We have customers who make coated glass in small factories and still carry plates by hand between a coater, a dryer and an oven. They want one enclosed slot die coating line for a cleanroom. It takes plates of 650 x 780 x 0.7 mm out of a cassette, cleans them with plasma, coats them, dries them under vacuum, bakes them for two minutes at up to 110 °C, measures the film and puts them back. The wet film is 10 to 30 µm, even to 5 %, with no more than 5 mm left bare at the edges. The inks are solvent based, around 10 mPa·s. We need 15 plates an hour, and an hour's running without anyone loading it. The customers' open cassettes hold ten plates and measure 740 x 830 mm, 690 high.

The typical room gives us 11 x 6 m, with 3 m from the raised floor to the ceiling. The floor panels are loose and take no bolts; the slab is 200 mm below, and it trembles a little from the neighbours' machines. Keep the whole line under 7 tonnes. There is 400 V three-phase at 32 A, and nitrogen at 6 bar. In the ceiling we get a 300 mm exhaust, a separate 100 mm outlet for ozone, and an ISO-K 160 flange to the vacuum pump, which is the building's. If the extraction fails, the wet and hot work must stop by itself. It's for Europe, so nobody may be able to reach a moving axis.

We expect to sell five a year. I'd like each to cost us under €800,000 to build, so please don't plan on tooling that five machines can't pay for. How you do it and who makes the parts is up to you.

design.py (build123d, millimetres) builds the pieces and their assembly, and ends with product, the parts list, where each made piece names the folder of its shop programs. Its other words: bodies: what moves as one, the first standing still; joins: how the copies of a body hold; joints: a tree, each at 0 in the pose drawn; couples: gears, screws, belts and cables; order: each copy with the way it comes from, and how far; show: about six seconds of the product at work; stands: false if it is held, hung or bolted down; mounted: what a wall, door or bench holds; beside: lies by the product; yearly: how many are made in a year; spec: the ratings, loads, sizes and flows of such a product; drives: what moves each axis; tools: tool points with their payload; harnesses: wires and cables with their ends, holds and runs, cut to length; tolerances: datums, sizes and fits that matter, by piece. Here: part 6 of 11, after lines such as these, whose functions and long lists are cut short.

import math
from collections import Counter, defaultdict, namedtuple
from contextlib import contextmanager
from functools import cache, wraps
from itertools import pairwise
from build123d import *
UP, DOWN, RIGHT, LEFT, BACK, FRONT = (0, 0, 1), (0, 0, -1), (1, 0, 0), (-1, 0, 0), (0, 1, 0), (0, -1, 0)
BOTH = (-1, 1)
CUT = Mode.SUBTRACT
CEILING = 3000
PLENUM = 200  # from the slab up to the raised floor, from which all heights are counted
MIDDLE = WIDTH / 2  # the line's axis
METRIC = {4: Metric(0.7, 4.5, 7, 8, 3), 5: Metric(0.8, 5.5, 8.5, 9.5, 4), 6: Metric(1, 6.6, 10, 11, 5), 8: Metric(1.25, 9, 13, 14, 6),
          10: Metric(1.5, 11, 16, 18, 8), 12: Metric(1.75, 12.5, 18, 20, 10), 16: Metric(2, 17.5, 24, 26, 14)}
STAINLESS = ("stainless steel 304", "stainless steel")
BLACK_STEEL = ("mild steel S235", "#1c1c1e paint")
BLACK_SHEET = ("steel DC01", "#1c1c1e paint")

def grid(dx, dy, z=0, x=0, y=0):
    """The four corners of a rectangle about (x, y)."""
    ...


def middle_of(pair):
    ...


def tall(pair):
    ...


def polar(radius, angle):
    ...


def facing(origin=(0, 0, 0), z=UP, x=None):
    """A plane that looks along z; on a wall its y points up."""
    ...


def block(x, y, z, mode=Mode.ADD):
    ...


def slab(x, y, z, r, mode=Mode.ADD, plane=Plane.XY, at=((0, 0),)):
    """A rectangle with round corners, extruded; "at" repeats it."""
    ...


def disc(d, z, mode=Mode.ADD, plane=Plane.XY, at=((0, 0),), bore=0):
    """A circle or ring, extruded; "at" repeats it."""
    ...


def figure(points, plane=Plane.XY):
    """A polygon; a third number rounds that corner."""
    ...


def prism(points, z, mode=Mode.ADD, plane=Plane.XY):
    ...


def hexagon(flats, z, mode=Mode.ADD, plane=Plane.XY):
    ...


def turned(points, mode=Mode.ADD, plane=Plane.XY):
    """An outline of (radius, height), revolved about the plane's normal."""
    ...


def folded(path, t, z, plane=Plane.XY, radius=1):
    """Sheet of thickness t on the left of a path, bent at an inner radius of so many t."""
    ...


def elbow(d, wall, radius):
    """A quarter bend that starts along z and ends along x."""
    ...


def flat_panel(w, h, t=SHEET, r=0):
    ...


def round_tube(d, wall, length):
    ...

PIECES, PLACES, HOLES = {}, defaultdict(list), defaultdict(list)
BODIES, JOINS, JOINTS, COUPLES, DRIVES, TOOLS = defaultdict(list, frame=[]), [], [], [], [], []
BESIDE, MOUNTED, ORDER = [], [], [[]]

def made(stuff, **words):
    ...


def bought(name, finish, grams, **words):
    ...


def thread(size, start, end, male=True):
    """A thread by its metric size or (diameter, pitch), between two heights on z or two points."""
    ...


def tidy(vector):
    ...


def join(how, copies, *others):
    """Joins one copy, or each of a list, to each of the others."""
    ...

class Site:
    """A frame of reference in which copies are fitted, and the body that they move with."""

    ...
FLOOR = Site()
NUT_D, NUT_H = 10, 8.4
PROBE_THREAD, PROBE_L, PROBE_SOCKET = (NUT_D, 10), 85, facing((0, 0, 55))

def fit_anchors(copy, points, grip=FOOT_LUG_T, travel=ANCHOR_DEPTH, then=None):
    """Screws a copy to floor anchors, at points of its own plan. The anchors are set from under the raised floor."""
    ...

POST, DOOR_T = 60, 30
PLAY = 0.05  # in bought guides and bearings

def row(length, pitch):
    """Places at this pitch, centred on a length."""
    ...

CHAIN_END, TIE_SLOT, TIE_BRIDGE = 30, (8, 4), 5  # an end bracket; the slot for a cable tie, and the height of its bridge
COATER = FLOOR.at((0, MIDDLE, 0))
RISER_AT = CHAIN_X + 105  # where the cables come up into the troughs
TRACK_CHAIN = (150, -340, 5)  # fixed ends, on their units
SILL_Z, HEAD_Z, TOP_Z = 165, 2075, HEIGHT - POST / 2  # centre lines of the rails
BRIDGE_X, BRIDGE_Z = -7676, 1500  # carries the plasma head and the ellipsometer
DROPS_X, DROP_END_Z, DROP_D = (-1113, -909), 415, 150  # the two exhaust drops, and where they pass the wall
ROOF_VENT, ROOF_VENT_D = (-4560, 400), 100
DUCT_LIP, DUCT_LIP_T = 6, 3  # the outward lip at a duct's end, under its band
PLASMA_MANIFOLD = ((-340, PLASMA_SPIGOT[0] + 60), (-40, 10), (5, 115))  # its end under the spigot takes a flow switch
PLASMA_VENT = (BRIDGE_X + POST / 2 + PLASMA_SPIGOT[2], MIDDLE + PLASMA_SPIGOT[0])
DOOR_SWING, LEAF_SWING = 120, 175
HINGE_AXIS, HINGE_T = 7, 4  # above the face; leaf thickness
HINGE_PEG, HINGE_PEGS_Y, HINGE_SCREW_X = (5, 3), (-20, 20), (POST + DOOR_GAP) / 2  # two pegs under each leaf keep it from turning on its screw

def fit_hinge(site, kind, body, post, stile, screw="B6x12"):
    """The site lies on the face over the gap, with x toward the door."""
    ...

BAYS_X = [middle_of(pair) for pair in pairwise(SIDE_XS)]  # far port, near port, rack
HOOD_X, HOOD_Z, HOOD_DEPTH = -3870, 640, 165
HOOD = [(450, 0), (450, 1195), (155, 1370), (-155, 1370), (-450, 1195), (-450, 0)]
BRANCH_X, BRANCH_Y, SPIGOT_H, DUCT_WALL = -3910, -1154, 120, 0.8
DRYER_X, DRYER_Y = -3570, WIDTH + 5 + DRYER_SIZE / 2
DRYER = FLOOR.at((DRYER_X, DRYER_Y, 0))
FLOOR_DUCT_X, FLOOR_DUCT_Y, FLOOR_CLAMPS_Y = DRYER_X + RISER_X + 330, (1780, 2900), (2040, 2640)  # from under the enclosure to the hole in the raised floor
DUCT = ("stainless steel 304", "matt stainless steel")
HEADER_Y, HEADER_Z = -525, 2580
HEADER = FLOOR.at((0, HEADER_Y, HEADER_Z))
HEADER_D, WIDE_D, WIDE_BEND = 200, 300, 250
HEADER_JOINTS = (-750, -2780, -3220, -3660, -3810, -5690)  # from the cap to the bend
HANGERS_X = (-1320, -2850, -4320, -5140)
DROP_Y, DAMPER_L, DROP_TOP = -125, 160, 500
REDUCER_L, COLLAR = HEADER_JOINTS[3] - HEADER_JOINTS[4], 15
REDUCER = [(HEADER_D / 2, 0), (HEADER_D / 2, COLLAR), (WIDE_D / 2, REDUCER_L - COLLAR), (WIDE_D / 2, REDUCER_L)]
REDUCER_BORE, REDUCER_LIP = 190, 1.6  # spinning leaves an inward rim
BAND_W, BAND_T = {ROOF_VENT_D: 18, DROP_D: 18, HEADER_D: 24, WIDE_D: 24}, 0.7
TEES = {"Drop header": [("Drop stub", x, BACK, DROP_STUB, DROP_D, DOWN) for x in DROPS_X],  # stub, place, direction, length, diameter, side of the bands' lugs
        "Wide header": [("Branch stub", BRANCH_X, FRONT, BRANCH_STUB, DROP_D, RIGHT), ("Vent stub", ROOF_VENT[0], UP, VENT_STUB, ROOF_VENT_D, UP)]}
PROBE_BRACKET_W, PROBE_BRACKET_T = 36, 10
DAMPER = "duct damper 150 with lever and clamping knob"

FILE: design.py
DUCT_LENGTHS = {"Drop header": -tall(HEADER_JOINTS[:2]), "Header pipe": -tall(HEADER_JOINTS[1:3]), "Wide header": -tall(HEADER_JOINTS[4:]),
                "Upper drop": DROP_TOP, "Lower drop": HEADER_Z - 2 * DROP_D - DAMPER_L - DROP_TOP - DROP_END_Z,
                "Hood spigot": SPIGOT_H, "Hood pipe": HEADER_Z - DROP_D - HOOD_Z - HOOD[2][1] - SPIGOT_H,
                "Vent pipe": ROOF_VENT[1] - HEADER_Y - 2 * ROOF_VENT_D}


@made(DUCT)
def make_header_pipe():
    return round_tube(HEADER_D, DUCT_WALL, DUCT_LENGTHS["Header pipe"])


@made(DUCT)
def make_upper_drop():
    return round_tube(DROP_D, DUCT_WALL, DUCT_LENGTHS["Upper drop"])


@made(DUCT)
def make_lower_drop():
    return round_tube(DROP_D, DUCT_WALL, DUCT_LENGTHS["Lower drop"])


@made(DUCT)
def make_hood_pipe():
    return round_tube(DROP_D, DUCT_WALL, DUCT_LENGTHS["Hood pipe"])


@made(DUCT)
def make_vent_pipe():
    return round_tube(ROOF_VENT_D, DUCT_WALL, DUCT_LENGTHS["Vent pipe"])


@made(DUCT)
def make_reducer():
    with BuildPart() as part:
        turned([(REDUCER_BORE / 2, 0), (*REDUCER[0], REDUCER_LIP + DUCT_WALL), *REDUCER[1:], *((r - DUCT_WALL, z) for r, z in REDUCER[:0:-1]),
                (HEADER_D / 2 - DUCT_WALL, DUCT_WALL, REDUCER_LIP), (REDUCER_BORE / 2, DUCT_WALL)])
    return part.part


def duct_lip(d):
    """A flat ring, TIG welded all round to a duct's end"""
    with BuildPart() as part:
        disc(d + 2 * DUCT_LIP, (0, DUCT_LIP_T), bore=d)
    return part.part


@made(DUCT)
def make_small_lip():
    return duct_lip(ROOF_VENT_D)


@made(DUCT)
def make_drop_lip():
    return duct_lip(DROP_D)


@made(DUCT)
def make_header_lip():
    return duct_lip(HEADER_D)


@made(DUCT)
def make_wide_lip():
    return duct_lip(WIDE_D)


def own_lip(d, end=Plane.XY):
    """The lip that a bought fitting has; the plane looks into the fitting."""
    disc(d + 2 * DUCT_LIP, (0, DUCT_LIP_T), plane=end, bore=d - DUCT_WALL)


@made(STAINLESS)
def make_probe_bracket():
    """Stands on the sill's inner face, and holds a flow switch before each drop"""
    apart, high = tall(DROPS_X), DROP_END_Z - SILL_Z
    with BuildPart() as part:
        slab(apart + PROBE_BRACKET_W, (-PROBE_BRACKET_W / 2, high + PROBE_BRACKET_W / 2), (0, PROBE_BRACKET_T), 5)
        slab(apart - PROBE_BRACKET_W, (PROBE_BRACKET_W / 2, 2 * high), (0, PROBE_BRACKET_T), 10, CUT)
    return part.part


@bought("pressed duct cap 200 with lip, 304", DUCT[1], 330)
def make_header_cap():
    with BuildPart() as part:
        disc(HEADER_D, (0, 12))
        disc(HEADER_D - 2 * DUCT_WALL, (0, 12 - DUCT_WALL), CUT)
        own_lip(HEADER_D)
    return part.part


@bought("ceiling spigot 300 with lip and collar, 304", DUCT[1], 1900)
def make_ceiling_spigot():
    length = CEILING - HEADER_Z - WIDE_BEND
    with BuildPart() as part:
        add(round_tube(WIDE_D, DUCT_WALL, length))
        disc(WIDE_D + 150, (length - 2, length), bore=WIDE_D - DUCT_WALL)
        own_lip(WIDE_D)
    return part.part


def duct_bend(d, radius):
    with BuildPart() as part:
        elbow(d, DUCT_WALL, radius)
        own_lip(d)
        own_lip(d, facing((radius, 0, radius), LEFT))
    return part.part


@bought("pressed duct bend 100 with lips, 90 degrees, 304", DUCT[1], 400, material=DUCT[0])
def make_small_bend():
    return duct_bend(ROOF_VENT_D, ROOF_VENT_D)


@bought("pressed duct bend 150 with lips, 90 degrees, 304", DUCT[1], 900, material=DUCT[0])
def make_duct_bend():
    return duct_bend(DROP_D, DROP_D)


@bought("pressed duct bend 300 with lips, 90 degrees, 304", DUCT[1], 2900, material=DUCT[0])
def make_wide_bend():
    return duct_bend(WIDE_D, WIDE_BEND)


def duct_band(d):
    """A hat section of strip, sprung open at its lugs. Its flanks hook behind two lips, and the seal in its crown closes on their rims."""
    r, foot, flank = d / 2 + 1.5, BAND_W[d] / 2, DUCT_LIP_T + BAND_T
    half = [(d / 2 + DUCT_LIP, DUCT_LIP_T), (r, DUCT_LIP_T), (r, foot), (r + BAND_T, foot), (r + BAND_T, flank), (d / 2 + 7.5, flank)]
    with BuildPart() as part:
        turned(half + [(u, -z) for u, z in half[::-1]])
        slab(2, (d / 2 + 7, d / 2 + 24), 12, 0, at=[(side * 6, 0) for side in BOTH])  # lugs and their bolt
        disc(6, 52, plane=Plane.YZ, at=[(d / 2 + 16, 0)])
        for side in BOTH:
            hexagon(10, (side * 7, side * 12), plane=Plane.YZ.shift_origin((0, d / 2 + 16, 0)))
    return part.part


@bought("duct clamp band 100, one-piece U-section clip of spring strip with FKM seal", "#4c4a48 paint", 90, flexible=True)
def make_small_band():
    return duct_band(ROOF_VENT_D)


@bought("duct clamp band 150, one-piece U-section clip of spring strip with FKM seal", "#4c4a48 paint", 130, flexible=True)
def make_drop_band():
    return duct_band(DROP_D)


@bought("duct clamp band 200, one-piece U-section clip of spring strip with FKM seal", "#4c4a48 paint", 170, flexible=True)
def make_header_band():
    return duct_band(HEADER_D)


@bought("duct clamp band 300, one-piece U-section clip of spring strip with FKM seal", "#4c4a48 paint", 260, flexible=True)
def make_wide_band():
    return duct_band(WIDE_D)


def duct_hanger(d):
    drop = CEILING - HEADER_Z
    with BuildPart() as part:
        disc(d + 14, 32, plane=Plane.YZ, bore=d)
        block(25, 12, (-d / 2 - 28, -d / 2 - 3))
        turned([(0, d / 2 + 3), (9, d / 2 + 3), (9, d / 2 + 25), (6, d / 2 + 25), (6, drop - 4), (20, drop - 4), (20, drop), (0, drop)])
    return part.part


@bought("lined pipe clamp 200 on its ceiling rod", "#55524e paint", 800)
def make_header_hanger():
    return duct_hanger(HEADER_D)


@bought("lined pipe clamp 300 on its ceiling rod", "#55524e paint", 1000)
def make_wide_hanger():
    return duct_hanger(WIDE_D)


SPINDLE = Plane.YZ.shift_origin((0, 0, DAMPER_L / 2))
LEVER_W = 20


def damper_body(hand):
    """The lever swings from z toward hand * y, between two pins on the quadrant."""
    r, off = DROP_D / 2, LEVER_W / 2 + 4
    with BuildPart() as part:
        disc(24, (-r - 6, r + 14), plane=SPINDLE)
        disc(DROP_D, (0, DAMPER_L))
        disc(DROP_D - 2 * DUCT_WALL, (0, DAMPER_L), CUT)
        own_lip(DROP_D)
        own_lip(DROP_D, facing((0, 0, DAMPER_L), DOWN))
        prism([(hand * y, z, radius) for y, z, radius in ((-22, -22, 5), (100, -22, 5), (100, 100, 80), (-22, 100, 5))], (r + 11, r + 14), plane=SPINDLE)
        disc(8, (r + 14, r + 20), plane=SPINDLE, at=[(-hand * off, 60), (hand * 60, -off)])
        disc(10.2, 2 * DROP_D, CUT, SPINDLE)
    return part.part


@bought(DAMPER, DUCT[1], 1000)
def make_left_damper():
    return damper_body(-1)


@bought(DAMPER, DUCT[1], 1000)
def make_right_damper():
    return damper_body(1)


@bought(DAMPER, "#2a2928 paint", 500)
def make_damper_flap():
    x = DROP_D / 2 + 14.1
    with BuildPart() as part:
        disc(DROP_D - 6, 2, plane=Plane.XZ, at=[(0, DAMPER_L / 2)])
        disc(10, (-x + 8, x + 2), plane=SPINDLE)
        prism([(x + u, DAMPER_L / 2 + z) for u, z in ((0, -12), (5, -12), (5, 103), (25, 123), (25, 245), (20, 245), (20, 125), (0, 105))], LEVER_W, plane=Plane.XZ)
        turned([(0, 4), (8, 4), (8, 24), (22, 28), (22, 40, 4), (0, 40)], plane=facing((x, 0, DAMPER_L / 2 + 75), RIGHT))
    return part.part


def weld_lip(name, duct, end, outward):
    lip = FLOOR.put(name, end, tidy(-Vector(outward)), way=outward, travel=20)
    join("weld", lip, duct)
    return lip


class DuctRun:
    """Lays ducts lip to lip, with a band over each joint. A pipe gets its hangers, lips and stubs on the bench."""
    SIZES = {ROOF_VENT_D: "Small", DROP_D: "Drop", HEADER_D: "Header", WIDE_D: "Wide"}

    def __init__(self, lip, point, heading, d, lugs=UP):
        self.lip, self.point, self.heading, self.d, self.lugs, self.branches = lip, Vector(point), heading, d, lugs, []

    def ahead(self, length):
        return self.point + Vector(self.heading) * length

    def link(self, near, far=None, end=None):
        """Bands a duct's near lip to the run, which goes on from its far lip."""
        lugs = self.lugs if abs(Vector(self.lugs).dot(Vector(self.heading))) < 0.5 else BACK
        band = FLOOR.copy(f"{self.SIZES[self.d]} band", self.point, self.heading, tidy(Vector(lugs).cross(Vector(self.heading))))
        ORDER[-1].append({"put": [band], "in_place": "opened"})
        join("clamp", band, self.lip, near)
        self.lip, self.point = far, end

    def pipe(self, name, hangers=(), last=False):
        """The last of a run ends plain, in the roof or the ceiling."""
        lip, end = f"{self.SIZES[self.d]} lip", self.ahead(DUCT_LENGTHS[name])
        with FLOOR.group(f"{name.lower()} {len(PLACES[name]) + 1}", self.heading, 30):
            pipe = FLOOR.put(name, self.point, self.heading)
            near = weld_lip(lip, pipe, self.point, tidy(-Vector(self.heading)))
            for x in hangers:
                join("clamp", HEADER.put(f"{self.SIZES[self.d]} hanger", (x, 0, 0), way=LEFT, travel=x - end.X + 30), pipe)
            far = None if last else weld_lip(lip, pipe, end, self.heading)
            self.branches += [fit_tee(pipe, *tee) for tee in TEES.get(name, [])]
        self.link(near, far, end)

    def reducer(self):
        end = self.ahead(REDUCER_L)
        with FLOOR.group("reducer", self.heading, 30):
            cone = FLOOR.put("Reducer", self.point, self.heading)
            near, far = weld_lip("Header lip", cone, self.point, tidy(-Vector(self.heading))), weld_lip("Wide lip", cone, end, self.heading)
        self.link(near, far, end)
        self.d = WIDE_D

    def bend(self, name, radius, toward, way=None):
        bend = FLOOR.put(name, self.point, self.heading, toward, way, 30)
        self.link(bend, bend, self.ahead(radius) + Vector(toward) * radius)
        self.heading = toward

    def damper(self, joint, name, lever_side):
        site = FLOOR.at(self.point, self.heading, lever_side)
        pair = [site.copy(name), f"Damper flap-{len(PLACES['Damper flap']) + 1}"]
        site.joint(joint, "hinge", SPINDLE.origin, RIGHT if name == "Left damper" else LEFT, (0, 90), holds_by=pair).copy("Damper flap")
        site.step(pair, travel=30)
        self.link(pair[0], pair[0], self.ahead(DAMPER_L))


def fit_tee(on, name, x, way, length, d, lugs):
    """Welds a stub on the header, and starts a run there."""
    stub, end = HEADER.put(name, (x, 0, 0), way, RIGHT, travel=100), Vector(HEADER.point((x, 0, 0))) + Vector(way) * length
    join("weld", stub, on)
    return DuctRun(weld_lip(f"{DuctRun.SIZES[d]} lip", stub, end, way), end, way, d, lugs)


def fit_exhaust(hood_lip):
    with FLOOR.group("exhaust header", UP, 40):
        start = HEADER.point((HEADER_JOINTS[0], 0, 0))
        header = DuctRun(FLOOR.put("Header cap", start, RIGHT), start, LEFT, HEADER_D)
        header.pipe("Drop header", HANGERS_X[:1])
        header.pipe("Header pipe", HANGERS_X[1:2])
        header.pipe("Header pipe")
        header.reducer()
        header.pipe("Wide header", HANGERS_X[2:])
        header.bend("Wide bend", WIDE_BEND, UP)
        header.link(FLOOR.put("Ceiling spigot", header.point, travel=30))
        *drops, hood, vent = header.branches
        hood.damper("damper 3", "Left damper", LEFT)
        hood.pipe("Hood spigot")
        hood.bend("Duct bend", DROP_D, DOWN)
        hood.pipe("Hood pipe")
        vent.bend("Small bend", ROOF_VENT_D, BACK)
        vent.pipe("Vent pipe")
        vent.bend("Small bend", ROOF_VENT_D, DOWN)
        vent.pipe("Vent pipe", last=True)
    hood.link(hood_lip)
    for k, (run, name, side) in enumerate(zip(drops, ("Left damper", "Right damper"), (LEFT, RIGHT))):
        run.bend("Duct bend", DROP_D, DOWN)
        run.damper(f"damper {k + 1}", name, side)
        run.pipe("Upper drop")
        run.pipe("Lower drop")
        run.bend("Duct bend", DROP_D, BACK, FRONT)  # to the wall, beside the tanks
    sill = FLOOR.at((middle_of(DROPS_X), POST, SILL_Z), BACK)
    bracket = sill.put("Probe bracket", travel=30)
    sill.screws("M6x20", [(side * 60, 0, PROBE_BRACKET_T) for side in BOTH], UP, bracket, "Coater sill-1", PROBE_BRACKET_T)
    sill.studs("Flow switch", [(side * tall(DROPS_X) / 2, DROP_END_Z - SILL_Z, PROBE_BRACKET_T) for side in BOTH], UP, bracket, *PROBE_THREAD, PROBE_L + 5, PROBE_BRACKET_T)
    seat = (PLASMA_VENT[0], MIDDLE + PLASMA_MANIFOLD[0][1], BRIDGE_Z + middle_of(PLASMA_MANIFOLD[1]))
    FLOOR.studs("Flow switch", [seat], BACK, "Plasma head-1", *PROBE_THREAD, PROBE_L + 5)


# ---------------------------------------------------------------- operator station: console, computer stand and chairs

CONSOLE = FLOOR.at((-130, -430, 0))
CONSOLE_W, CONSOLE_T, CONSOLE_KNEE = 600, 2, 700
CONSOLE_TOP = [(0, 872), (-415, 965), (-510, 965)]
CONSOLE_SHELF, CONSOLE_WAY = 610, -465  # the cables rise behind the shelves
CONSOLE_EARTH = (60, 400)
DESK = Plane((0, 0, CONSOLE_TOP[0][1]), x_dir=BACK, z_dir=(CONSOLE_TOP[1][1] - CONSOLE_TOP[0][1], 0, -CONSOLE_TOP[1][0]))  # the sloping top; its y runs up the slope
DESK_TOP = Site(CONSOLE.place * DESK.location)
DESK_BUTTONS = {"Black button": [(x, 90) for x in (-250, 0, 55, 110)] + [(-250, 300)], "Red button": [(-190, 90)], "Green button": [(-130, 90)], "Mushroom button": [(-250, 380)]}
TOUCH_PANEL = (-30, 280)
BUTTON_HOLE = 22.5
STAND = FLOOR.at((-420, -1125, 0))
STAND_TUBE, STAND_DEPTH, STAND_W, STAND_Z = 30, 350, 520, (85, 1345)
STAND_SHELVES, STAND_DESK, STAND_TOE = (150, 500), 790, 385
CHAIR = "cleanroom swivel chair"
CHAIRS = (((250, -1613), 158, 646), ((178, -586), 12, 606))  # place, turn, height of the seat
STAR_R, STAR_TUBE, STAR_Z, CHAIR_WHEEL = 295, 28, (122, 88), 55  # the legs fall from the hub to their ends
GAS_SPRING, FOOT_RING = 40, (205, 235)  # the ring's radius and height
SEAT_T, SEAT_CROWN, SEAT_RIM = 52, 12, 20
SEAT = [(-236, -240, 110), (236, -240, 110), (215, 215, 170), (-215, 215, 170)]
BACK_T, BACK_H, BACK_WRAP = 32, 395, 700  # the backrest wraps round the sitter at this radius
BACKREST = [(-158, 0, 55), (158, 0, 55), (230, 135, 130), (126, BACK_H, 110), (-126, BACK_H, 110), (-230, 135, 130)]
BACK_PLANE = Plane((0, 250, 72), x_dir=RIGHT, z_dir=(0, *polar(1, 173)))  # from the seat's top; it looks forward


@made(BLACK_SHEET)
def make_console_shell():
    with BuildPart() as part:
        folded([(0, CONSOLE_KNEE), *CONSOLE_TOP, (CONSOLE_TOP[2][0], 0)], CONSOLE_T, CONSOLE_W, Plane.XZ)
        disc(BUTTON_HOLE, (-CONSOLE_T - 1, 1), CUT, DESK, [p for places in DESK_BUTTONS.values() for p in places])
        slab(260, 150, (-CONSOLE_T - 1, 1), 2, CUT, DESK, [TOUCH_PANEL])
    return part.part


@made(BLACK_SHEET)
def make_console_side():
    with BuildPart() as part:
        prism([(0, 0), *((*p, 4) for p in CONSOLE_TOP), (CONSOLE_TOP[2][0], 0)], CONSOLE_T, plane=Plane.XZ)
        slab(SPUR_W + 4, (-10, TRUNK_H + 2), CONSOLE_T, 3, CUT, Plane.XZ, [(CONSOLE_WAY, 0)])
    return part.part


@made(BLACK_SHEET)
def make_console_shelf():
    with BuildPart() as part:
        folded([(0, -30), (0, 0), (CONSOLE_WAY + 30, 0), (CONSOLE_WAY + 30, -20)], CONSOLE_T, CONSOLE_W, Plane.XZ)
    return part.part


def barbs(across, t, width=8):
    """Two catches behind a panel of thickness t, in a hole that is so wide across y."""
    prism([(side * y, z) for side in BOTH for y, z in ((across / 2 + 0.4, -t), (across / 2 - 0.6, -t - 5))[::side]], width, plane=Plane.YZ)


def push_button(head):
    with BuildPart() as part:
        turned([(0, -40), (11, -40), (11, 0), (15, 0), (15, 9), *head, (0, head[-1][1])])  # 22 device
        barbs(BUTTON_HOLE, CONSOLE_T, 3)
    return part.part


@bought("snap-in push button 22, black, 24 V", "#18181a plastic", 30)
def make_black_button():
    return push_button([(12, 9), (12, 14)])


@bought("snap-in push button 22, red, 24 V", "#c8201a plastic", 30)
def make_red_button():
    return push_button([(12, 9), (12, 14)])


@bought("snap-in push button 22, green, lit, 24 V", "#3fd06a plastic", 30)
def make_green_button():
    return push_button([(12, 9), (12, 14)])


@bought("snap-in emergency stop button 22, 2 NC, 24 V", "#c8201a plastic", 60)
def make_mushroom_button():
    return push_button([(11, 9), (11, 18), (20, 18), (20, 30, 5)])


@bought("snap-in touch panel 10 inch, 24 V 15 W", "#85868a plastic", 1200)
def make_touch_panel():
    with BuildPart() as part:
        with BuildSketch():
            RectangleRounded(290, 180, 10)
        with BuildSketch(Plane.XY.offset(28)):
            RectangleRounded(262, 152, 8)
        loft()
        slab(230, 125, (27, 28), 2, CUT)
        slab(259.6, 149.6, (-35, 0), 2)
        barbs(150, CONSOLE_T, 30)
    return part.part


@bought("cleanroom computer stand on castors, perforated stainless tube", "stainless steel", 24000)
def make_computer_stand():
    w, d, (low, high) = STAND_W + STAND_TUBE, STAND_DEPTH + STAND_TUBE, STAND_Z
    with BuildPart() as part:
        for z in (*STAND_SHELVES, high):
            block(d, w, (z - STAND_TUBE, z))
            block(d - 2 * STAND_TUBE, w - 2 * STAND_TUBE, (z - STAND_TUBE, z - 2), CUT)
        slab(STAND_TUBE, STAND_TUBE, STAND_Z, 0, at=grid(STAND_DEPTH, STAND_W))
        slab((-d / 2, STAND_TOE), STAND_TUBE, (low, low + STAND_TUBE), 0, at=[(0, side * STAND_W / 2) for side in BOTH])
        block((-d / 2, 430), w - 2 * STAND_TUBE + 4, (STAND_DESK - 22, STAND_DESK))
        block(STAND_DEPTH, (-STAND_W / 2 - 8, -STAND_W / 2 - 6), (630, 850))  # side board for drawings
        wheels = [(x, side * STAND_W / 2) for x in (-STAND_DEPTH / 2, STAND_TOE - 30) for side in BOTH]
        slab(26, 26, (30, low), 3, at=wheels)
        with Locations(*[(x, y, 32) for x, y in wheels]):
            Cylinder(32, 20, rotation=(90, 0, 0))
        with Locations((0, 0, 715)), Locations(Plane.XZ), GridLocations(STAND_DEPTH, 100, 2, 11):
            Cylinder(4.5, w, mode=CUT)
    return part.part


MONITOR = "monitor 19 inch on its foot, 230 V 25 W"
SCREEN_W, SCREEN_H, SCREEN_Z = 350, 262, 250


@bought(MONITOR, "#18181a plastic", 3600)
def make_monitor():
    with BuildPart() as part:
        slab(150, 220, (0, 12), 30, at=[(-20, 0)])
        block((-55, -30), 60, (12, SCREEN_Z))
        slab(SCREEN_W + 28, SCREEN_H + 28, (-32, 0), 6, plane=Plane.YZ, at=[(0, SCREEN_Z)])
        slab(SCREEN_W, SCREEN_H, (-3, 0), 0, CUT, Plane.YZ, [(0, SCREEN_Z)])
    return part.part


@bought(MONITOR, "#dfe3fb plastic", 400)
def make_screen():
    return flat_panel(SCREEN_W, SCREEN_H, 2)

@bought("desktop computer, 230 V 200 W", "#18181a plastic", 6500)
def make_computer():
    with BuildPart() as part:
        slab(300, 170, (0, 300), 6)
        block((148, 150), 140, (220, 270), CUT)
    return part.part


@bought("socket strip, five C13 ways, 230 V 10 A", "#d9d6c8 plastic", 400)
def make_socket_strip():
    with BuildPart() as part:
        slab(55, 280, (0, 40), 6)
        disc(38, (22, 40), CUT, at=[(0, y) for y in row(200, 50)])
    return part.part


def star_legs():
    """For each leg, a plane on the floor whose x runs along it."""
    return [Plane.XY.rotated((0, 0, 72 * k - 16)) for k in range(5)]


def star_rod(plane, d):
    hub, end = (plane.from_local_coords(p) for p in ((0, 0, STAR_Z[0]), (STAR_R, 0, STAR_Z[1])))
    disc(d, (0.8 * d, (end - hub).length), plane=Plane(hub, z_dir=end - hub))


def chair_base():
    turned([(0, 95), (31, 95, 4), (31, 150, 4), (25, 152), (25, 360), (GAS_SPRING / 2, 360), (GAS_SPRING / 2, 200), (0, 200)])
    for plane in star_legs():
        star_rod(plane, STAR_TUBE)
        turned([(0, -20), (17, -20), (17, 22, 5), (0, 22)], plane=facing(plane.from_local_coords((STAR_R, 0, STAR_Z[1]))))


@bought(CHAIR, "chrome", 4600)
def make_high_chair_base():
    radius, z = FOOT_RING
    with BuildPart() as part:
        chair_base()
        for plane in star_legs():
            turned([(0, 0), (26, 0), (26, 12, 5), (12, 24), (12, STAR_Z[1]), (0, STAR_Z[1])], plane=facing(plane.from_local_coords((STAR_R, 0, 0))))  # glides
        with Locations((0, 0, z)):
            Torus(radius, 10)
        turned([(25, z - 45), (34, z - 45, 3), (34, z + 14, 3), (25, z + 14)])
        for k in range(3):
            slab((28, radius), 16, (z - 5, z + 5), 0, plane=Plane.XY.rotated((0, 0, 120 * k - 35)))
    return part.part


@bought(CHAIR, "chrome", 3000)
def make_low_chair_base():
    castors = make_chair_castors()
    with BuildPart() as part:
        chair_base()
        add(castors, mode=CUT)
    return part.part


@bought(CHAIR, "#18181a plastic", 700)
def make_chair_castors():
    """Five hooded twin wheels, as one set"""
    r = CHAIR_WHEEL / 2
    with BuildPart() as part:
        disc(36, (STAR_Z[0] - 12, STAR_Z[0] + 12))
        for plane in star_legs():
            star_rod(plane, 6)
            disc(11, (r, STAR_Z[1] + 8), plane=plane, at=[(STAR_R, 0)])
            axle = facing(plane.from_local_coords((STAR_R + 14, 0, r)), tidy(plane.y_dir))
            prism([(-r - 2, -6), (r + 2, -6), (r + 2, r + 12, 14), (-r - 2, r + 12, 30)], 18, plane=axle)
            for side in BOTH:
                turned([(0, 0), (6, 0), (6, side * 10), (r, side * 10), (r, side * 25, 5), (0, side * 28)], plane=axle)
    return part.part


def wrapped(edge, swell, rounding):
    """A pad with the backrest's outline, bent about an upright axis; it is edge thick at top and bottom, and more by swell at the loins."""
    with BuildPart() as part:
        with BuildSketch(Plane.YZ) as section:
            with BuildLine():
                Polyline((-5, edge), (-5, 0), (BACK_H + 5, 0), (BACK_H + 5, edge))
                ThreePointArc((BACK_H + 5, edge), (BACKREST[2][1], edge + swell), (-5, edge))
            make_face()
        axis = Axis((0, 0, BACK_WRAP), BACK)
        revolve(section.sketch.rotate(axis, -30), axis, 60)
        prism(BACKREST, BACK_WRAP, Mode.INTERSECT)
        outside = part.faces().sort_by_distance((0, BACK_H / 2, edge + swell))[0]
        fillet(outside.edges(), rounding)
    return BACK_PLANE * part.part


@bought(CHAIR, "#e6e3d6 plastic", 5200)
def make_chair_shell():
    """Seat pan, mechanism with its lever, gas spring, back bar and the backrest's shell."""
    back, pan = wrapped(-16, -8, 13), -SEAT_T - SEAT_RIM
    with BuildPart() as part:
        prism(SEAT, (pan, -SEAT_T))
        fillet(part.faces().sort_by(Axis.Z)[0].edges(), 6)
        loft([figure([(size * x, size * y, size * r) for x, y, r in SEAT], Plane.XY.offset(z)) for size, z in ((0.94, pan), (0.7, pan - 18))])
        prism([(-90, pan), (-80, pan - 50, 12), (60, pan - 55, 20), (190, pan - 105, 20), (200, pan)], 90, plane=Plane.YZ)
        turned([(0, -340), (GAS_SPRING / 2, -340), (GAS_SPRING / 2, -235), (31, -235, 3), (33, pan - 40), (0, pan - 40)])
        turned([(0, 0), (5, 0), (5, 150), (12, 155), (14, 200, 6), (0, 200)], plane=facing((-20, 60, pan - 35), (-1, 0, -0.4)))  # height lever
        with BuildLine(Plane.YZ) as bar:
            FilletPolyline((185, pan - 100), (262, pan + 5), (286, 150), radius=220)
        with BuildSketch(Plane(bar.wire() @ 0, x_dir=RIGHT, z_dir=bar.wire() % 0)) as oval:
            SlotOverall(56, 24)
        sweep(oval.sketch, bar.wire())
        add(back)
        spine = []
        for height, width, depth in ((12, 66, 32), (110, 52, 35), (230, 48, 22), (345, 56, 5)):
            with BuildSketch(Plane(BACK_PLANE.from_local_coords((0, height, -10)), x_dir=RIGHT, z_dir=BACK_PLANE.y_dir), mode=Mode.PRIVATE) as section:
                Ellipse(width, depth)
                Rectangle(2 * width, depth, align=(Align.CENTER, Align.MAX), mode=CUT)
            spine.append(section.sketch)
        loft(spine)
    return part.part


@bought(CHAIR, "#1b1a1b plastic", 1500)
def make_cushions():
    radius, back = SEAT[1][0] ** 2 / (2 * SEAT_CROWN), wrapped(BACK_T, 22, 28)
    with BuildPart() as part:
        prism(SEAT, (-SEAT_T, 1))
        with Locations((0, 0, -radius)):
            Sphere(radius, rotation=(90, 0, 0), mode=Mode.INTERSECT)
        fillet(part.faces().filter_by(GeomType.SPHERE).edges(), 34)
        add(back)
    return part.part


def fit_operator_station():
    """It stands on the floor by the line, joined to it only by cables."""
    first = len(BODIES["frame"])
    with CONSOLE.group("console", FRONT, 800):
        shell = CONSOLE.put("Console shell")
        join("weld", CONSOLE.put("Earth stud", (CONSOLE_TOP[2][0] + CONSOLE_T, *CONSOLE_EARTH), RIGHT), shell)
        shelves = CONSOLE.put_all("Console shelf", [(0, 0, z) for z in (100, CONSOLE_SHELF)], way=RIGHT, travel=600)
        sides = CONSOLE.put_all("Console side", [(0, side * (CONSOLE_W + CONSOLE_T) / 2, 0) for side in BOTH], travel=1000)
        join("weld", sides, shell, *shelves)
    for name, places in {**DESK_BUTTONS, "Touch panel": [TOUCH_PANEL]}.items():
        join("snap", DESK_TOP.put_all(name, [(*p, 0) for p in places]), shell)
    stand = STAND.put("Computer stand", way=FRONT)
    site = STAND.at((-95, -75, STAND_DESK))
    monitor = site.copy("Monitor")
    site.step([monitor, site.copy("Screen", (-3, 0, SCREEN_Z), RIGHT)], BACK, 40, (700, 0, 0))
    join("rests", [monitor, STAND.put("Computer", (20, 150, STAND_SHELVES[0]), way=RIGHT, travel=400),
                   STAND.put("Socket strip", (-140, -90, STAND_SHELVES[0]), way=LEFT)], stand)
    for (place, turn, height), base in zip(CHAIRS, (["High chair base"], ["Low chair base", "Chair castors"])):
        site = FLOOR.at((*place, 0), x=(*polar(1, turn), 0))
        parts = [*map(site.copy, base), *(site.copy(name, (0, 0, height)) for name in ("Chair shell", "Cushions"))]
        site.step(parts, UP, 1200)
    BESIDE.extend(BODIES["frame"][first:])


# ---------------------------------------------------------------- control cabinet

CABINET = FLOOR.at((-7500, -650, 0))  # middle of the front's lower edge
CABINET_W, CABINET_D, CABINET_H, CABINET_T, CABINET_RETURN = 600, 620, 1900, 2, 70
CABINET_CAP, PANEL_DEPTH = 6, 480
DIN_RAILS_Z, DIN_L = (1650, 1380, 330), 450
DRIVE_ROWS_Z = (1040, 660)
FAN_SIZE, FAN_Z, ISOLATOR_Z = 180, 300, 1400
DOOR_EARTH, DOOR_TIE, WALL_TIE = (-120, 1150), (-170, 1080), (330, 1150)
DOOR_SHEET, SWITCH_X, SWITCH_SIZE, SWITCH_DEPTH, SWITCH_H = 3, 150, 56, 60, 32
OPENING_W, OPENING_Z, DOOR_LAP = CABINET_W - 2 * CABINET_RETURN, (30, CABINET_H - 30), 20  # the door overlaps the opening all round
GASKET_W, GASKET_T, GASKET_SQUEEZE = 15, 3, 1  # its thickness behind the locked door
DOOR_PROUD, HINGE_STRIP_W, HINGE_GAP = DOOR_SHEET + GASKET_T, 34, 12
LOCK_X, LOCKS_Z, LOCK_HOLE, CAM_REACH, CAM_W, CAM_T = OPENING_W / 2 - 25, (450, CABINET_H - 350), 20, 35, 18, 5
LOCK_THREAD, LOCK_NUT, LOCK_FLANGE, LOCK_SPINDLE, LOCK_SQUARE, LOCK_LUG = (22, 1.5), 4, 8, 13, 8, (3, (-1, 2))
CAM_Z = GASKET_T + CABINET_T  # from the door's back to the face that the cam draws on
AIR_OUTLET = (250, CABINET_H - 220)
ENTRY_X, ENTRY_Y, MAINS_X, MAINS_D = 300, (330, 410), -120, 14.8
DUCT_X, DUCT_W, DUCT_DEPTH, DUCT_LEVELS = 247, 40, 80, (220, 450, 850, 1240, 1520, 1770)
DRIVE_PITCH, DRIVE_NOSE, CLAMP_BAR = 85, (40, 198), (-118, 229)  # the drives' sockets and the bar for their cables: height and depth
TRUNK_X, TRUNK_Y, TRUNK_TEE, TRUNK_ARM, TRUNK_W, TRUNK_H = -7600, 375, RISER_AT, 690, 150, 60  # the floor trunking
TRUNK_OFFSET = TRUNK_X - CABINET.point((0, 0, 0))[0]
SPUR_W, SPUR_X, SPUR_Y = 56, DRYER_X + 510, -662  # its branches to the dryer and along the front
CONSOLE_X, CONSOLE_END, _ = CONSOLE.point((CONSOLE_WAY, -CONSOLE_W / 2 - 10, 0))  # and through the console


@made(BLACK_SHEET)
def make_cabinet_body():
    w = CABINET_W / 2
    with BuildPart() as part:
        folded([(w, CABINET_D - CABINET_RETURN), (w, CABINET_D), (-w, CABINET_D), (-w, 0), (CABINET_RETURN - w, 0)], CABINET_T, (CABINET_CAP, CABINET_H - CABINET_CAP))
        slab(FAN_SIZE, FAN_SIZE, (-w, CABINET_T - w), 2, CUT, Plane.YZ, [AIR_OUTLET])
        slab(TRUNK_W + 2, (-10, TRUNK_H + 1), (-CABINET_D, CABINET_T - CABINET_D), 2, CUT, Plane.XZ, [(TRUNK_OFFSET, 0)])
    return part.part


@made(BLACK_SHEET)
def make_cabinet_side():
    w = CABINET_W / 2
    with BuildPart() as part:
        folded([(CABINET_RETURN - w, 0), (w, 0), (w, CABINET_D - CABINET_RETURN)], CABINET_T, (CABINET_CAP, CABINET_H - CABINET_CAP))
        block(OPENING_W, (0, CABINET_T), OPENING_Z, CUT)
    return part.part


@made(BLACK_STEEL)
def make_cabinet_floor():
    return flat_panel(CABINET_W, (0, CABINET_D), CABINET_CAP, 4)


@made(BLACK_STEEL)
def make_cabinet_cap():
    with BuildPart() as part:
        add(make_cabinet_floor())
        slab(ENTRY_X, ENTRY_Y, (0, CABINET_CAP), 10, CUT)
    return part.part


@made(("galvanised steel DX51D", "zinc steel"))
def make_mounting_plate():
    w = CABINET_W / 2 - 30
    with BuildPart() as part:
        folded([(-w, CABINET_D - CABINET_T - PANEL_DEPTH), (-w, 0), (w, 0), (w, CABINET_D - CABINET_T - PANEL_DEPTH)], 2.5, (100, CABINET_H - 100))
    return part.part


@made(BLACK_SHEET)
def make_cabinet_door():
    with BuildPart() as part:
        slab(OPENING_W + 2 * DOOR_LAP, (OPENING_Z[0] - DOOR_LAP, OPENING_Z[1] + DOOR_LAP), (-DOOR_SHEET, 0), 3)
        slab(LOCK_HOLE, LOCK_HOLE, (-DOOR_SHEET, 0), 4, CUT, at=[(LOCK_X, z) for z in LOCKS_Z])
        slab(FAN_SIZE, FAN_SIZE, (-DOOR_SHEET, 0), 2, CUT, at=[(0, FAN_Z)])
        slab(SWITCH_SIZE, SWITCH_SIZE, (-DOOR_SHEET, 0), 2, CUT, at=[(SWITCH_X, ISOLATOR_Z)])
    return part.part


@made(BLACK_STEEL)
def make_hinge_strip():
    """Welded beside the opening, flush with the door's face; it has the hinges' threads and peg holes."""
    return flat_panel(HINGE_STRIP_W, OPENING_Z, DOOR_PROUD, 3)


@bought("self-adhesive EPDM sponge gasket 15 x 4, 4.7 m", "black rubber", 60, material="rubber EPDM")
def make_door_gasket():
    with BuildPart() as part:
        for margin, mode in ((2 + GASKET_W, Mode.ADD), (2, CUT)):
            slab(OPENING_W + 2 * margin, (OPENING_Z[0] - margin, OPENING_Z[1] + margin), (-DOOR_PROUD - GASKET_SQUEEZE, -DOOR_SHEET), 0, mode)
    return part.part


QUARTER_TURN = "quarter-turn cabinet lock M22 for a square key, with nut, cam 35 and detent spring, IP65"


@bought(QUARTER_TURN, "#26272a paint", 35, material="zinc", threads=[thread(LOCK_THREAD, 0, CAM_Z - PLAY)])
def make_cabinet_lock():
    """z points into the cabinet. The flange lies outside, so the door bears on it against the cam."""
    front, (lug, lug_z) = -DOOR_SHEET - LOCK_FLANGE, LOCK_LUG
    with BuildPart() as part:
        disc(LOCK_THREAD[0], (-DOOR_SHEET, CAM_Z - PLAY))
        block(LOCK_HOLE - 0.2, LOCK_HOLE - 0.2, (-DOOR_SHEET, CAM_Z), Mode.INTERSECT)
        turned([(0, front), (14, front), (16, front + 4), (16, -DOOR_SHEET), (0, -DOOR_SHEET)])
        disc(18, (front, -DOOR_SHEET - 1), CUT)  # for the key
        disc(LOCK_SPINDLE + 2 * PLAY, (front, CAM_Z), CUT)
        prism([(-lug / 2, -lug / 2), (8.5, -lug / 2), (8.5, 8.5, 8.5), (-lug / 2, 8.5)], lug_z, CUT)  # its ends stop the spindle's lug
    return part.part


SPINDLE_END = CAM_Z + CAM_T + NUT_H + 2


@bought(QUARTER_TURN, "zinc steel", 20, threads=[thread(NUT_D, CAM_Z, SPINDLE_END)])
def make_lock_spindle():
    """Two flats on its thread drive the cam."""
    head = -DOOR_SHEET - 1
    with BuildPart() as part:
        disc(NUT_D, (CAM_Z, SPINDLE_END))
        block(LOCK_SQUARE, 2 * NUT_D, (CAM_Z, SPINDLE_END), Mode.INTERSECT)
        disc(LOCK_SPINDLE, (head, CAM_Z))
        disc(17, (head - 2, head))
        slab(LOCK_SQUARE, LOCK_SQUARE, (-DOOR_SHEET - LOCK_FLANGE, head), 0.5)
        block((0, 8), *LOCK_LUG)
    return part.part


@bought(QUARTER_TURN, "zinc steel", 8, threads=[thread(LOCK_THREAD, 0, LOCK_NUT, male=False)])
def make_cabinet_lock_nut():
    with BuildPart() as part:
        hexagon(27, (0, LOCK_NUT))
        disc(LOCK_THREAD[0], (0, LOCK_NUT), CUT)
    return part.part


@bought(QUARTER_TURN, "zinc steel", 25)
def make_lock_cam():
    with BuildPart() as part:
        slab((-CAM_W / 2, CAM_REACH), CAM_W, (CAM_Z, CAM_Z + CAM_T), 8)
        prism([(-CAM_W / 2, CAM_Z), (-1, CAM_Z), (-CAM_W / 2, CAM_Z + 2.5)], (15, CAM_REACH), CUT, Plane.YZ)  # the ramp that draws the door onto its gasket
        slab(LOCK_SQUARE + PLAY, NUT_D + 2 * PLAY, (CAM_Z, CAM_Z + CAM_T), 2, CUT)
    return part.part


@bought("snap-in outlet filter 180 with louvres and mat, IP54", "#3c3e42 plastic", 300)
def make_outlet_filter():
    with BuildPart() as part:
        slab(FAN_SIZE + 24, FAN_SIZE + 24, (0, 10), 6)
        slab(FAN_SIZE - 0.4, FAN_SIZE - 0.4, (-20, 0), 2)
        barbs(FAN_SIZE, CABINET_T, 30)
        slab(FAN_SIZE - 5, FAN_SIZE - 5, (-20, 0), 2, CUT)
        slab(160, 8, (2, 10), 0, CUT, at=[(0, y) for y in row(160, 20)])
    return part.part


@bought("weld-on lifting eye 38, 400 kg", "#1c1c1e paint", 180, material="mild steel S235")
def make_lifting_eye():
    with BuildPart() as part:
        turned([(0, 0), (15, 0), (12, 12), (0, 12)])
        with Locations((0, 0, 36)):
            Torus(25, 6, rotation=(0, 90, 0))
    return part.part


@bought("snap-in filter fan 180, IP54, 230 V 20 W", "#3c3e42 plastic", 800)
def make_filter_fan():
    with BuildPart() as part:
        slab(FAN_SIZE + 24, FAN_SIZE + 24, (0, 10), 6)
        slab(FAN_SIZE - 0.4, FAN_SIZE - 0.4, (-60, 0), 2)
        barbs(FAN_SIZE, DOOR_SHEET, 30)
        disc(150, (-60, 2), CUT, bore=50)
        slab(160, 8, (2, 10), 0, CUT, at=[(0, y) for y in row(160, 20)])
    return part.part


@bought("snap-in lockable main switch, 3 poles, 400 V 32 A", "#c8201a plastic", 250)
def make_main_switch():
    with BuildPart() as part:
        slab(SWITCH_SIZE - 0.4, SWITCH_SIZE - 0.4, (-SWITCH_DEPTH, 0), 2)
        barbs(SWITCH_SIZE, DOOR_SHEET, 12)
        slab(66, 66, (0, 12), 6)
        slab(14, 60, (12, 36), 5)
    return part.part


@bought("magnetic door switch, 24 V, 2 NC", "#b02a20 plastic", 150)
def make_cabinet_switch():
    return flat_panel(90, 26, SWITCH_H, 2)


@bought("DIN rail 35 x 7.5", "zinc steel", 160)
def make_device_rail():
    half = [(12.5, 1), (12.5, 7.5), (17.5, 7.5), (17.5, 6.5), (13.5, 6.5), (13.5, 0)]
    with BuildPart() as part:
        prism(half + [(-y, z) for y, z in half[::-1]], DIN_L, plane=Plane.YZ)
    return part.part


def rail_device(count, pitch, h, d):
    """A row of modules that clips over the rail's edges."""
    w = count * pitch
    with BuildPart() as part:
        block(w, h, (4, 0.6 * d))
        slab(pitch - 1.5, 0.6 * h, (0.6 * d, d), 0, at=[((k + 0.5) * pitch - w / 2, 0) for k in range(count)])
        prism([(side * y, z) for side in BOTH for y, z in ((17.6, 7.5), (17.6, 6.5), (17, 6.5), (17.6, 4))[::side]], w, CUT, Plane.YZ)
    return part.part


@bought("row of circuit breakers, 14 modules, 400 V 6 to 16 A, with residual current device", "#d9d6c8 plastic", 1700)
def make_breakers():
    return rail_device(14, 18, 85, 75)


@bought("two safety contactors and heater relay, 400 V 25 A, coils 24 V", "#55585c plastic", 1300)
def make_contactors():
    return rail_device(3, 45, 85, 100)


@bought("power supply 230 V to 24 V 20 A with six electronically fused outputs, set to 4, 2, 3, 1, 6 and 12 A", "aluminium", 1200)
def make_power_supply():
    return rail_device(1, 90, 125, 125)


@bought("controller with motion, safety and input-output modules in four supply groups, 24 V 30 W", "#2f3338 plastic", 1800)
def make_controller():
    return rail_device(10, 32, 100, 90)


@bought("row of spring and plug-in terminals, 400 V 32 A, with fused field bus modules (safe inputs and outputs, IO-Link) and a network switch", "#8f9190 plastic", 1100)
def make_terminals():
    return rail_device(10, 42, 60, 48)


@bought("rack of five servo drives with safe torque off and screen clamp bar, 3 x 230 V 3000 W", "#3c3e42 plastic", 7500)
def make_servo_drives():
    drives = [(x, 0) for x in row(4 * DRIVE_PITCH, DRIVE_PITCH)]
    with BuildPart() as part:
        block(440, 250, (0, 4))
        slab(76, 200, (4, 180), 3, at=drives)
        slab(76, (DRIVE_NOSE[0], 100), (180, 215), 3, at=drives)
        folded([(-218, 4), (-218, CLAMP_BAR[1]), (218, CLAMP_BAR[1]), (218, 4)][::-1], 3, (-CLAMP_BAR[0] - 7, -CLAMP_BAR[0] + 7), Plane.XZ)
        slab(*TIE_SLOT[::-1], (CLAMP_BAR[1] - 3, CLAMP_BAR[1]), 1.5, CUT, at=[(x, CLAMP_BAR[0]) for x in row(390, 30)])
    return part.part


@bought("self-adhesive slotted wiring duct 40 x 80 with lid, in eight lengths", "#8f9190 plastic", 3300, material="PVC")
def make_wiring_duct():
    low, high, inner = DUCT_LEVELS[0], DUCT_LEVELS[-1], DUCT_X - DUCT_W
    with BuildPart() as part:
        for w, z, mode in ((DUCT_W, (0, DUCT_DEPTH), Mode.ADD), (DUCT_W - 4, (2, DUCT_DEPTH - 2), CUT)):
            slab(w, (low - w / 2, high + w / 2), z, 0, mode, at=[(side * DUCT_X, 0) for side in BOTH])
            slab(2 * DUCT_X, w, z, 0, mode, at=[(0, level) for level in DUCT_LEVELS])
        slab(14, DUCT_W, (14, DUCT_DEPTH - 6), 0, CUT, at=[(x, level) for x in row(2 * inner, 25) for level in DUCT_LEVELS])
    return part.part


@bought("snap-in cable entry plate 300 x 80 with membrane grommets, IP54", "#55585c plastic", 220)
def make_entry_plate():
    with BuildPart() as part:
        slab(ENTRY_X + 20, tall(ENTRY_Y) + 20, (0, 8), 14)
        slab(ENTRY_X - 0.4, tall(ENTRY_Y) - 0.4, (-CABINET_CAP - 6, 0), 10)
        barbs(tall(ENTRY_Y), CABINET_CAP, 60)
        slab(ENTRY_X - 5, tall(ENTRY_Y) - 5, (-CABINET_CAP - 6, 0), 8, CUT)
        disc(MAINS_D, (0, 8), CUT, at=[(MAINS_X, 0)])
    return part.part


@bought("floor trunking 150 x 60 and 56 x 60 with lids, bends and tees, 18 m", "#8f9190 plastic", 16000, material="PVC")
def make_floor_trunking():
    start, dryer = CABINET.point((0, CABINET_D - 10, 0))[1] - MIDDLE, DRYER_Y - MIDDLE - 200
    with BuildPart() as part:
        slab(TRUNK_W + 40, (start + 10, start + 13), (0, TRUNK_H + 30), 0, at=[(TRUNK_X, 0)])  # wall flange
        for wall, mode in ((0, Mode.ADD), (2, CUT)):
            def across(middle, w=TRUNK_W):
                return middle - w / 2 + wall, middle + w / 2 - wall
            for x, y in ((across(TRUNK_X), (start, across(TRUNK_Y)[1])), ((TRUNK_X, TRUNK_TEE), across(TRUNK_Y)), (across(TRUNK_TEE), 2 * TRUNK_ARM),
                         ((TRUNK_X, CONSOLE_X), across(SPUR_Y, SPUR_W)), (across(SPUR_X, SPUR_W), (TRUNK_Y, dryer)),
                         (across(CONSOLE_X, SPUR_W), (CONSOLE_END - MIDDLE, across(SPUR_Y, SPUR_W)[1]))):
                block(x, y, (wall, TRUNK_H - wall), mode)
        slab(TRUNK_W, (start, start + 10), (0, CABINET_CAP), 0, CUT, at=[(TRUNK_X, 0)])  # over the cabinet's floor
        slab(10, 130, (2, TRUNK_H - 2), 0, CUT, at=[(TRUNK_X + TRUNK_W / 2, TRACK_CHAIN[1])])  # to the track
        slab(100, 10, (2, TRUNK_H - 2), 0, CUT, at=[(x, SPUR_Y - SPUR_W / 2) for x in BAYS_X])  # to the side module's bays
        slab(170, 130, (TRUNK_H - 2, TRUNK_H), 10, CUT, at=[(TRUNK_TEE - 160, TRUNK_Y)])  # to the valve island
    return part.part


def fit_cabinet(trunking):
    panel, front = CABINET.at((0, PANEL_DEPTH, 0), FRONT), CABINET.at((0, -DOOR_PROUD, 0), FRONT)
    edge = -(OPENING_W + HINGE_GAP) / 2 - DOOR_LAP
    with CABINET.group("cabinet shell", FRONT):
        floor, body = CABINET.put("Cabinet floor"), CABINET.put("Cabinet body")
        side, plate = CABINET.put("Cabinet side"), CABINET.put("Mounting plate", (0, PANEL_DEPTH, 0), travel=CABINET_H)
        strip = front.put("Hinge strip", (edge - (HINGE_GAP + HINGE_STRIP_W) / 2, 0, -DOOR_PROUD))
        top = CABINET.put("Cabinet cap", (0, 0, CABINET_H - CABINET_CAP))
        join("weld", CABINET.put_all("Lifting eye", grid(CABINET_W - 100, CABINET_D - 120, CABINET_H, y=CABINET_D / 2)[::3]), top)
    join("weld", body, floor, side, plate, top, strip)
    join("weld", side, floor, top)
    fit_anchors(floor, [(end * (CABINET_W / 2 - 110), 120) for end in BOTH], CABINET_CAP, 150, (0, -400, 0))
    CABINET.screws("B5x10", [(TRUNK_OFFSET, CABINET_D + 3, TRUNK_H + 16)], BACK, trunking, body, 3)
    join("glue", panel.put("Wiring duct", way=RIGHT, travel=60, then=(0, 0, 700)), plate)
    ORDER[-1][-1]["turn"] = {"at": panel.point((-DUCT_X - DUCT_W / 2, 0, DUCT_DEPTH)), "axis": UP, "angle": -50}
    join("snap", CABINET.put("Entry plate", (0, middle_of(ENTRY_Y), CABINET_H)), top)
    join("snap", CABINET.put("Outlet filter", (-CABINET_W / 2, *AIR_OUTLET), LEFT), body)
    for z, devices in zip(DIN_RAILS_Z, ({"Breakers": -90, "Contactors": 140}, {"Power supply": -172, "Controller": 45}, {"Terminals": 0})):
        rail = panel.put("Device rail", (0, z, 0), travel=600)
        panel.screws("B5x10", [(side * (DIN_L / 2 - 12), z, 1) for side in BOTH], UP, rail, plate, 1)
        join("snap", [panel.put(name, (x, z, 0), travel=600) for name, x in devices.items()], rail)
    for z in DRIVE_ROWS_Z:
        panel.screws("B5x10", [(0, z + side * 113, 4) for side in BOTH], UP, panel.put("Servo drives", (0, z, 0), travel=600), plate, 4)
    site = CABINET.at((SWITCH_X, DOOR_SHEET + 13, CABINET_H - CABINET_CAP), DOWN)
    site.screws("M5x20", [(side * 32, 0, SWITCH_H) for side in BOTH], UP, site.put("Cabinet switch", travel=60), top, SWITCH_H, 18)
    locks = dict(zip(("lower lock", "upper lock"), LOCKS_Z))
    door = front.joint("cabinet door", "hinge", (edge, 0, HINGE_AXIS), FRONT, (0, DOOR_SWING), after=dict.fromkeys(locks, 90))
    with door.group("cabinet door", LEFT, HINGE_GAP - 1, then=(0, 0, 300)):
        leaf = door.put("Cabinet door")
        join("weld", door.put("Earth stud", (*DOOR_EARTH, -DOOR_SHEET), DOWN), leaf)
        join("snap", [door.put("Filter fan", (0, FAN_Z, 0)), door.put("Main switch", (SWITCH_X, ISOLATOR_Z, 0))], leaf)
        join("glue", door.put("Door gasket", way=DOWN), leaf)
        for number, (name, z) in enumerate(locks.items(), 1):
            site = door.at((LOCK_X, z, -DOOR_SHEET), DOWN)
            pair = [site.copy("Cabinet lock"), f"Lock spindle-{number}"]
            spindle = site.joint(name, "hinge", (0, 0, 0), UP, (0, 90), holds_by=pair)
            spindle.copy("Lock spindle")
            site.step(pair, DOWN, 40)
            site.put("Cabinet lock nut", travel=20)
            spindle.put("Lock cam", travel=20)
            spindle.put("Nut", (0, 0, CAM_Z + CAM_T), travel=20)
    for z in (300, CABINET_H - 300):
        fit_hinge(front.at((edge, z, 0)), "hinge", door.body, strip, leaf, "B5x10")
        front.hole(body, (edge - HINGE_SCREW_X, z, -DOOR_PROUD), DOWN, METRIC[5].clear, CABINET_T)  # room for the screw's tip


# ---------------------------------------------------------------- valve boards for drains and gases
# They lie under a tile of the raised floor behind the coater, on two struts that are bolted to the slab.

BOARD, BOARD_T, BOARD_PITCH, BOARD_SCREWS = 450, 12, 470, (-208, 208)
STRUT_X, STRUT_W, STRUT_H, STRUT_NUT = (-330, 740), 41, 21, (9, 17)
BOARD_X, BOARD_Z = -1430, STRUT_H + BOARD_T - PLENUM
DRAIN_BOARD, GAS_BOARD = (FLOOR.at((BOARD_X, FLOOR_DUCT_Y[1] - y, BOARD_Z), x=FRONT) for y in (0, BOARD_PITCH))
PIPE_OFF = 45  # from the board to the pipes' axes
DRAINS = ((-87, 25), (31, 25), (149, 32))  # coater, tank unit and cleaner: place and pipe size
MANIFOLD_Y, VALVE_Y, DRAIN_TAIL = 37, -100, -330
FITTING_STOP = 21  # from the middle of a PVC fitting to its pipes' ends
DRAIN_OUTLET = MANIFOLD_Y + FITTING_STOP
GAS_X, GAS_VALVE_Y, GAS_CLIPS_Y = (-177, -95), -129, (-69, -205)  # the two branches
GAS_D, GAS_BORE, GAS_BEND, GAS_SOCKET = 12, 10, 21, 16
BEND_STOP, TEE_STOP, VALVE_STOP = 23, 7, 34  # from the middle of a press fitting to its tubes' ends; a tee's branch is as long as a bend's leg
SHORT_GAS_TUBE = tall(GAS_X) - BEND_STOP - TEE_STOP
LONG_GAS_TUBE = 2 * (SHORT_GAS_TUBE + TEE_STOP)
GAS_Y = [GAS_VALVE_Y + VALVE_STOP - BEND_STOP + k * (SHORT_GAS_TUBE + 2 * BEND_STOP) for k in (1, 2, 3)]  # the cross pipes
GAS_RETURN, MAIN_VALVE_X = GAS_X[1] + tall(GAS_X), GAS_X[0] + BEND_STOP + SHORT_GAS_TUBE + VALVE_STOP
GAS_TAIL, GAS_INLET = GAS_VALVE_Y - VALVE_STOP - LONG_GAS_TUBE, MAIN_VALVE_X + VALVE_STOP + LONG_GAS_TUBE
GAS_BALL, CLIP_STUD = 15, 6  # nominal size of the gas valves; thread of the pipe clips
GAS_VALVE = "stainless ball valve with press ends 12"
BOARDING, DRAIN_PVC = ("PVC", "#eeece2 plastic"), ("PVC", "#4a4744 plastic")
SOCKET, SOCKET_L, CEMENT_GAP = 4, 18, 0.1  # a PVC socket: wall, depth and play
HOSE_BLOCK = 44


@bought("slotted strut channel 41 x 21 with four channel nuts M6", "zinc steel", 1500)
def make_strut():
    w, h, t = STRUT_W / 2, STRUT_H, 2
    half = [(w, 0, t), (w, h, t), (11, h), (11, h - 7), (11 + t, h - 7), (11 + t, h - t), (w - t, h - t), (w - t, t)]
    with BuildPart() as part:
        prism(half + [(-y, *rest) for y, *rest in half[::-1]], STRUT_X, plane=Plane.YZ)
        slab(28, 14, (0, t), 6, CUT, at=[(middle_of(STRUT_X) + x, 0) for x in row(tall(STRUT_X) - 50, 50)])
        slab(20, STRUT_W - 2 * t, STRUT_NUT, 0, at=[(board + x, 0) for board in (0, BOARD_PITCH) for x in BOARD_SCREWS])
    return part.part


@bought("screw M6 x 25 with captive washer 22", "stainless steel", 12, threads=[thread(6, -BOARD_T, -23)])
def make_board_screw():
    with BuildPart() as part:
        turned([(0, -23), (3, -23), (3, 0), (11, 0), (11, 2), (5, 2), (5, 8), (0, 8)])
        hexagon(5, (4.5, 8), CUT)
    return part.part


@made(BOARDING)
def make_drain_board():
    return flat_panel(BOARD, BOARD, BOARD_T, 3)


@made(BOARDING)
def make_gas_board():
    return flat_panel(BOARD, BOARD, BOARD_T, 3)


ALONG_BOARD = facing(z=BACK, x=RIGHT)  # its normal is the board's y


def valve_size(d):
    """Length between the pipes' ends, and height of the handle's seat."""
    return 3.2 * d, 1.5 * d


def cement_socket(d, way):
    """A fitting's socket for a pipe of size d."""
    plane = facing(z=way)
    disc(d + 2 * SOCKET, (FITTING_STOP - 3, FITTING_STOP + SOCKET_L), plane=plane, bore=d - 4)
    disc(d + CEMENT_GAP, (FITTING_STOP, FITTING_STOP + SOCKET_L), CUT, plane)
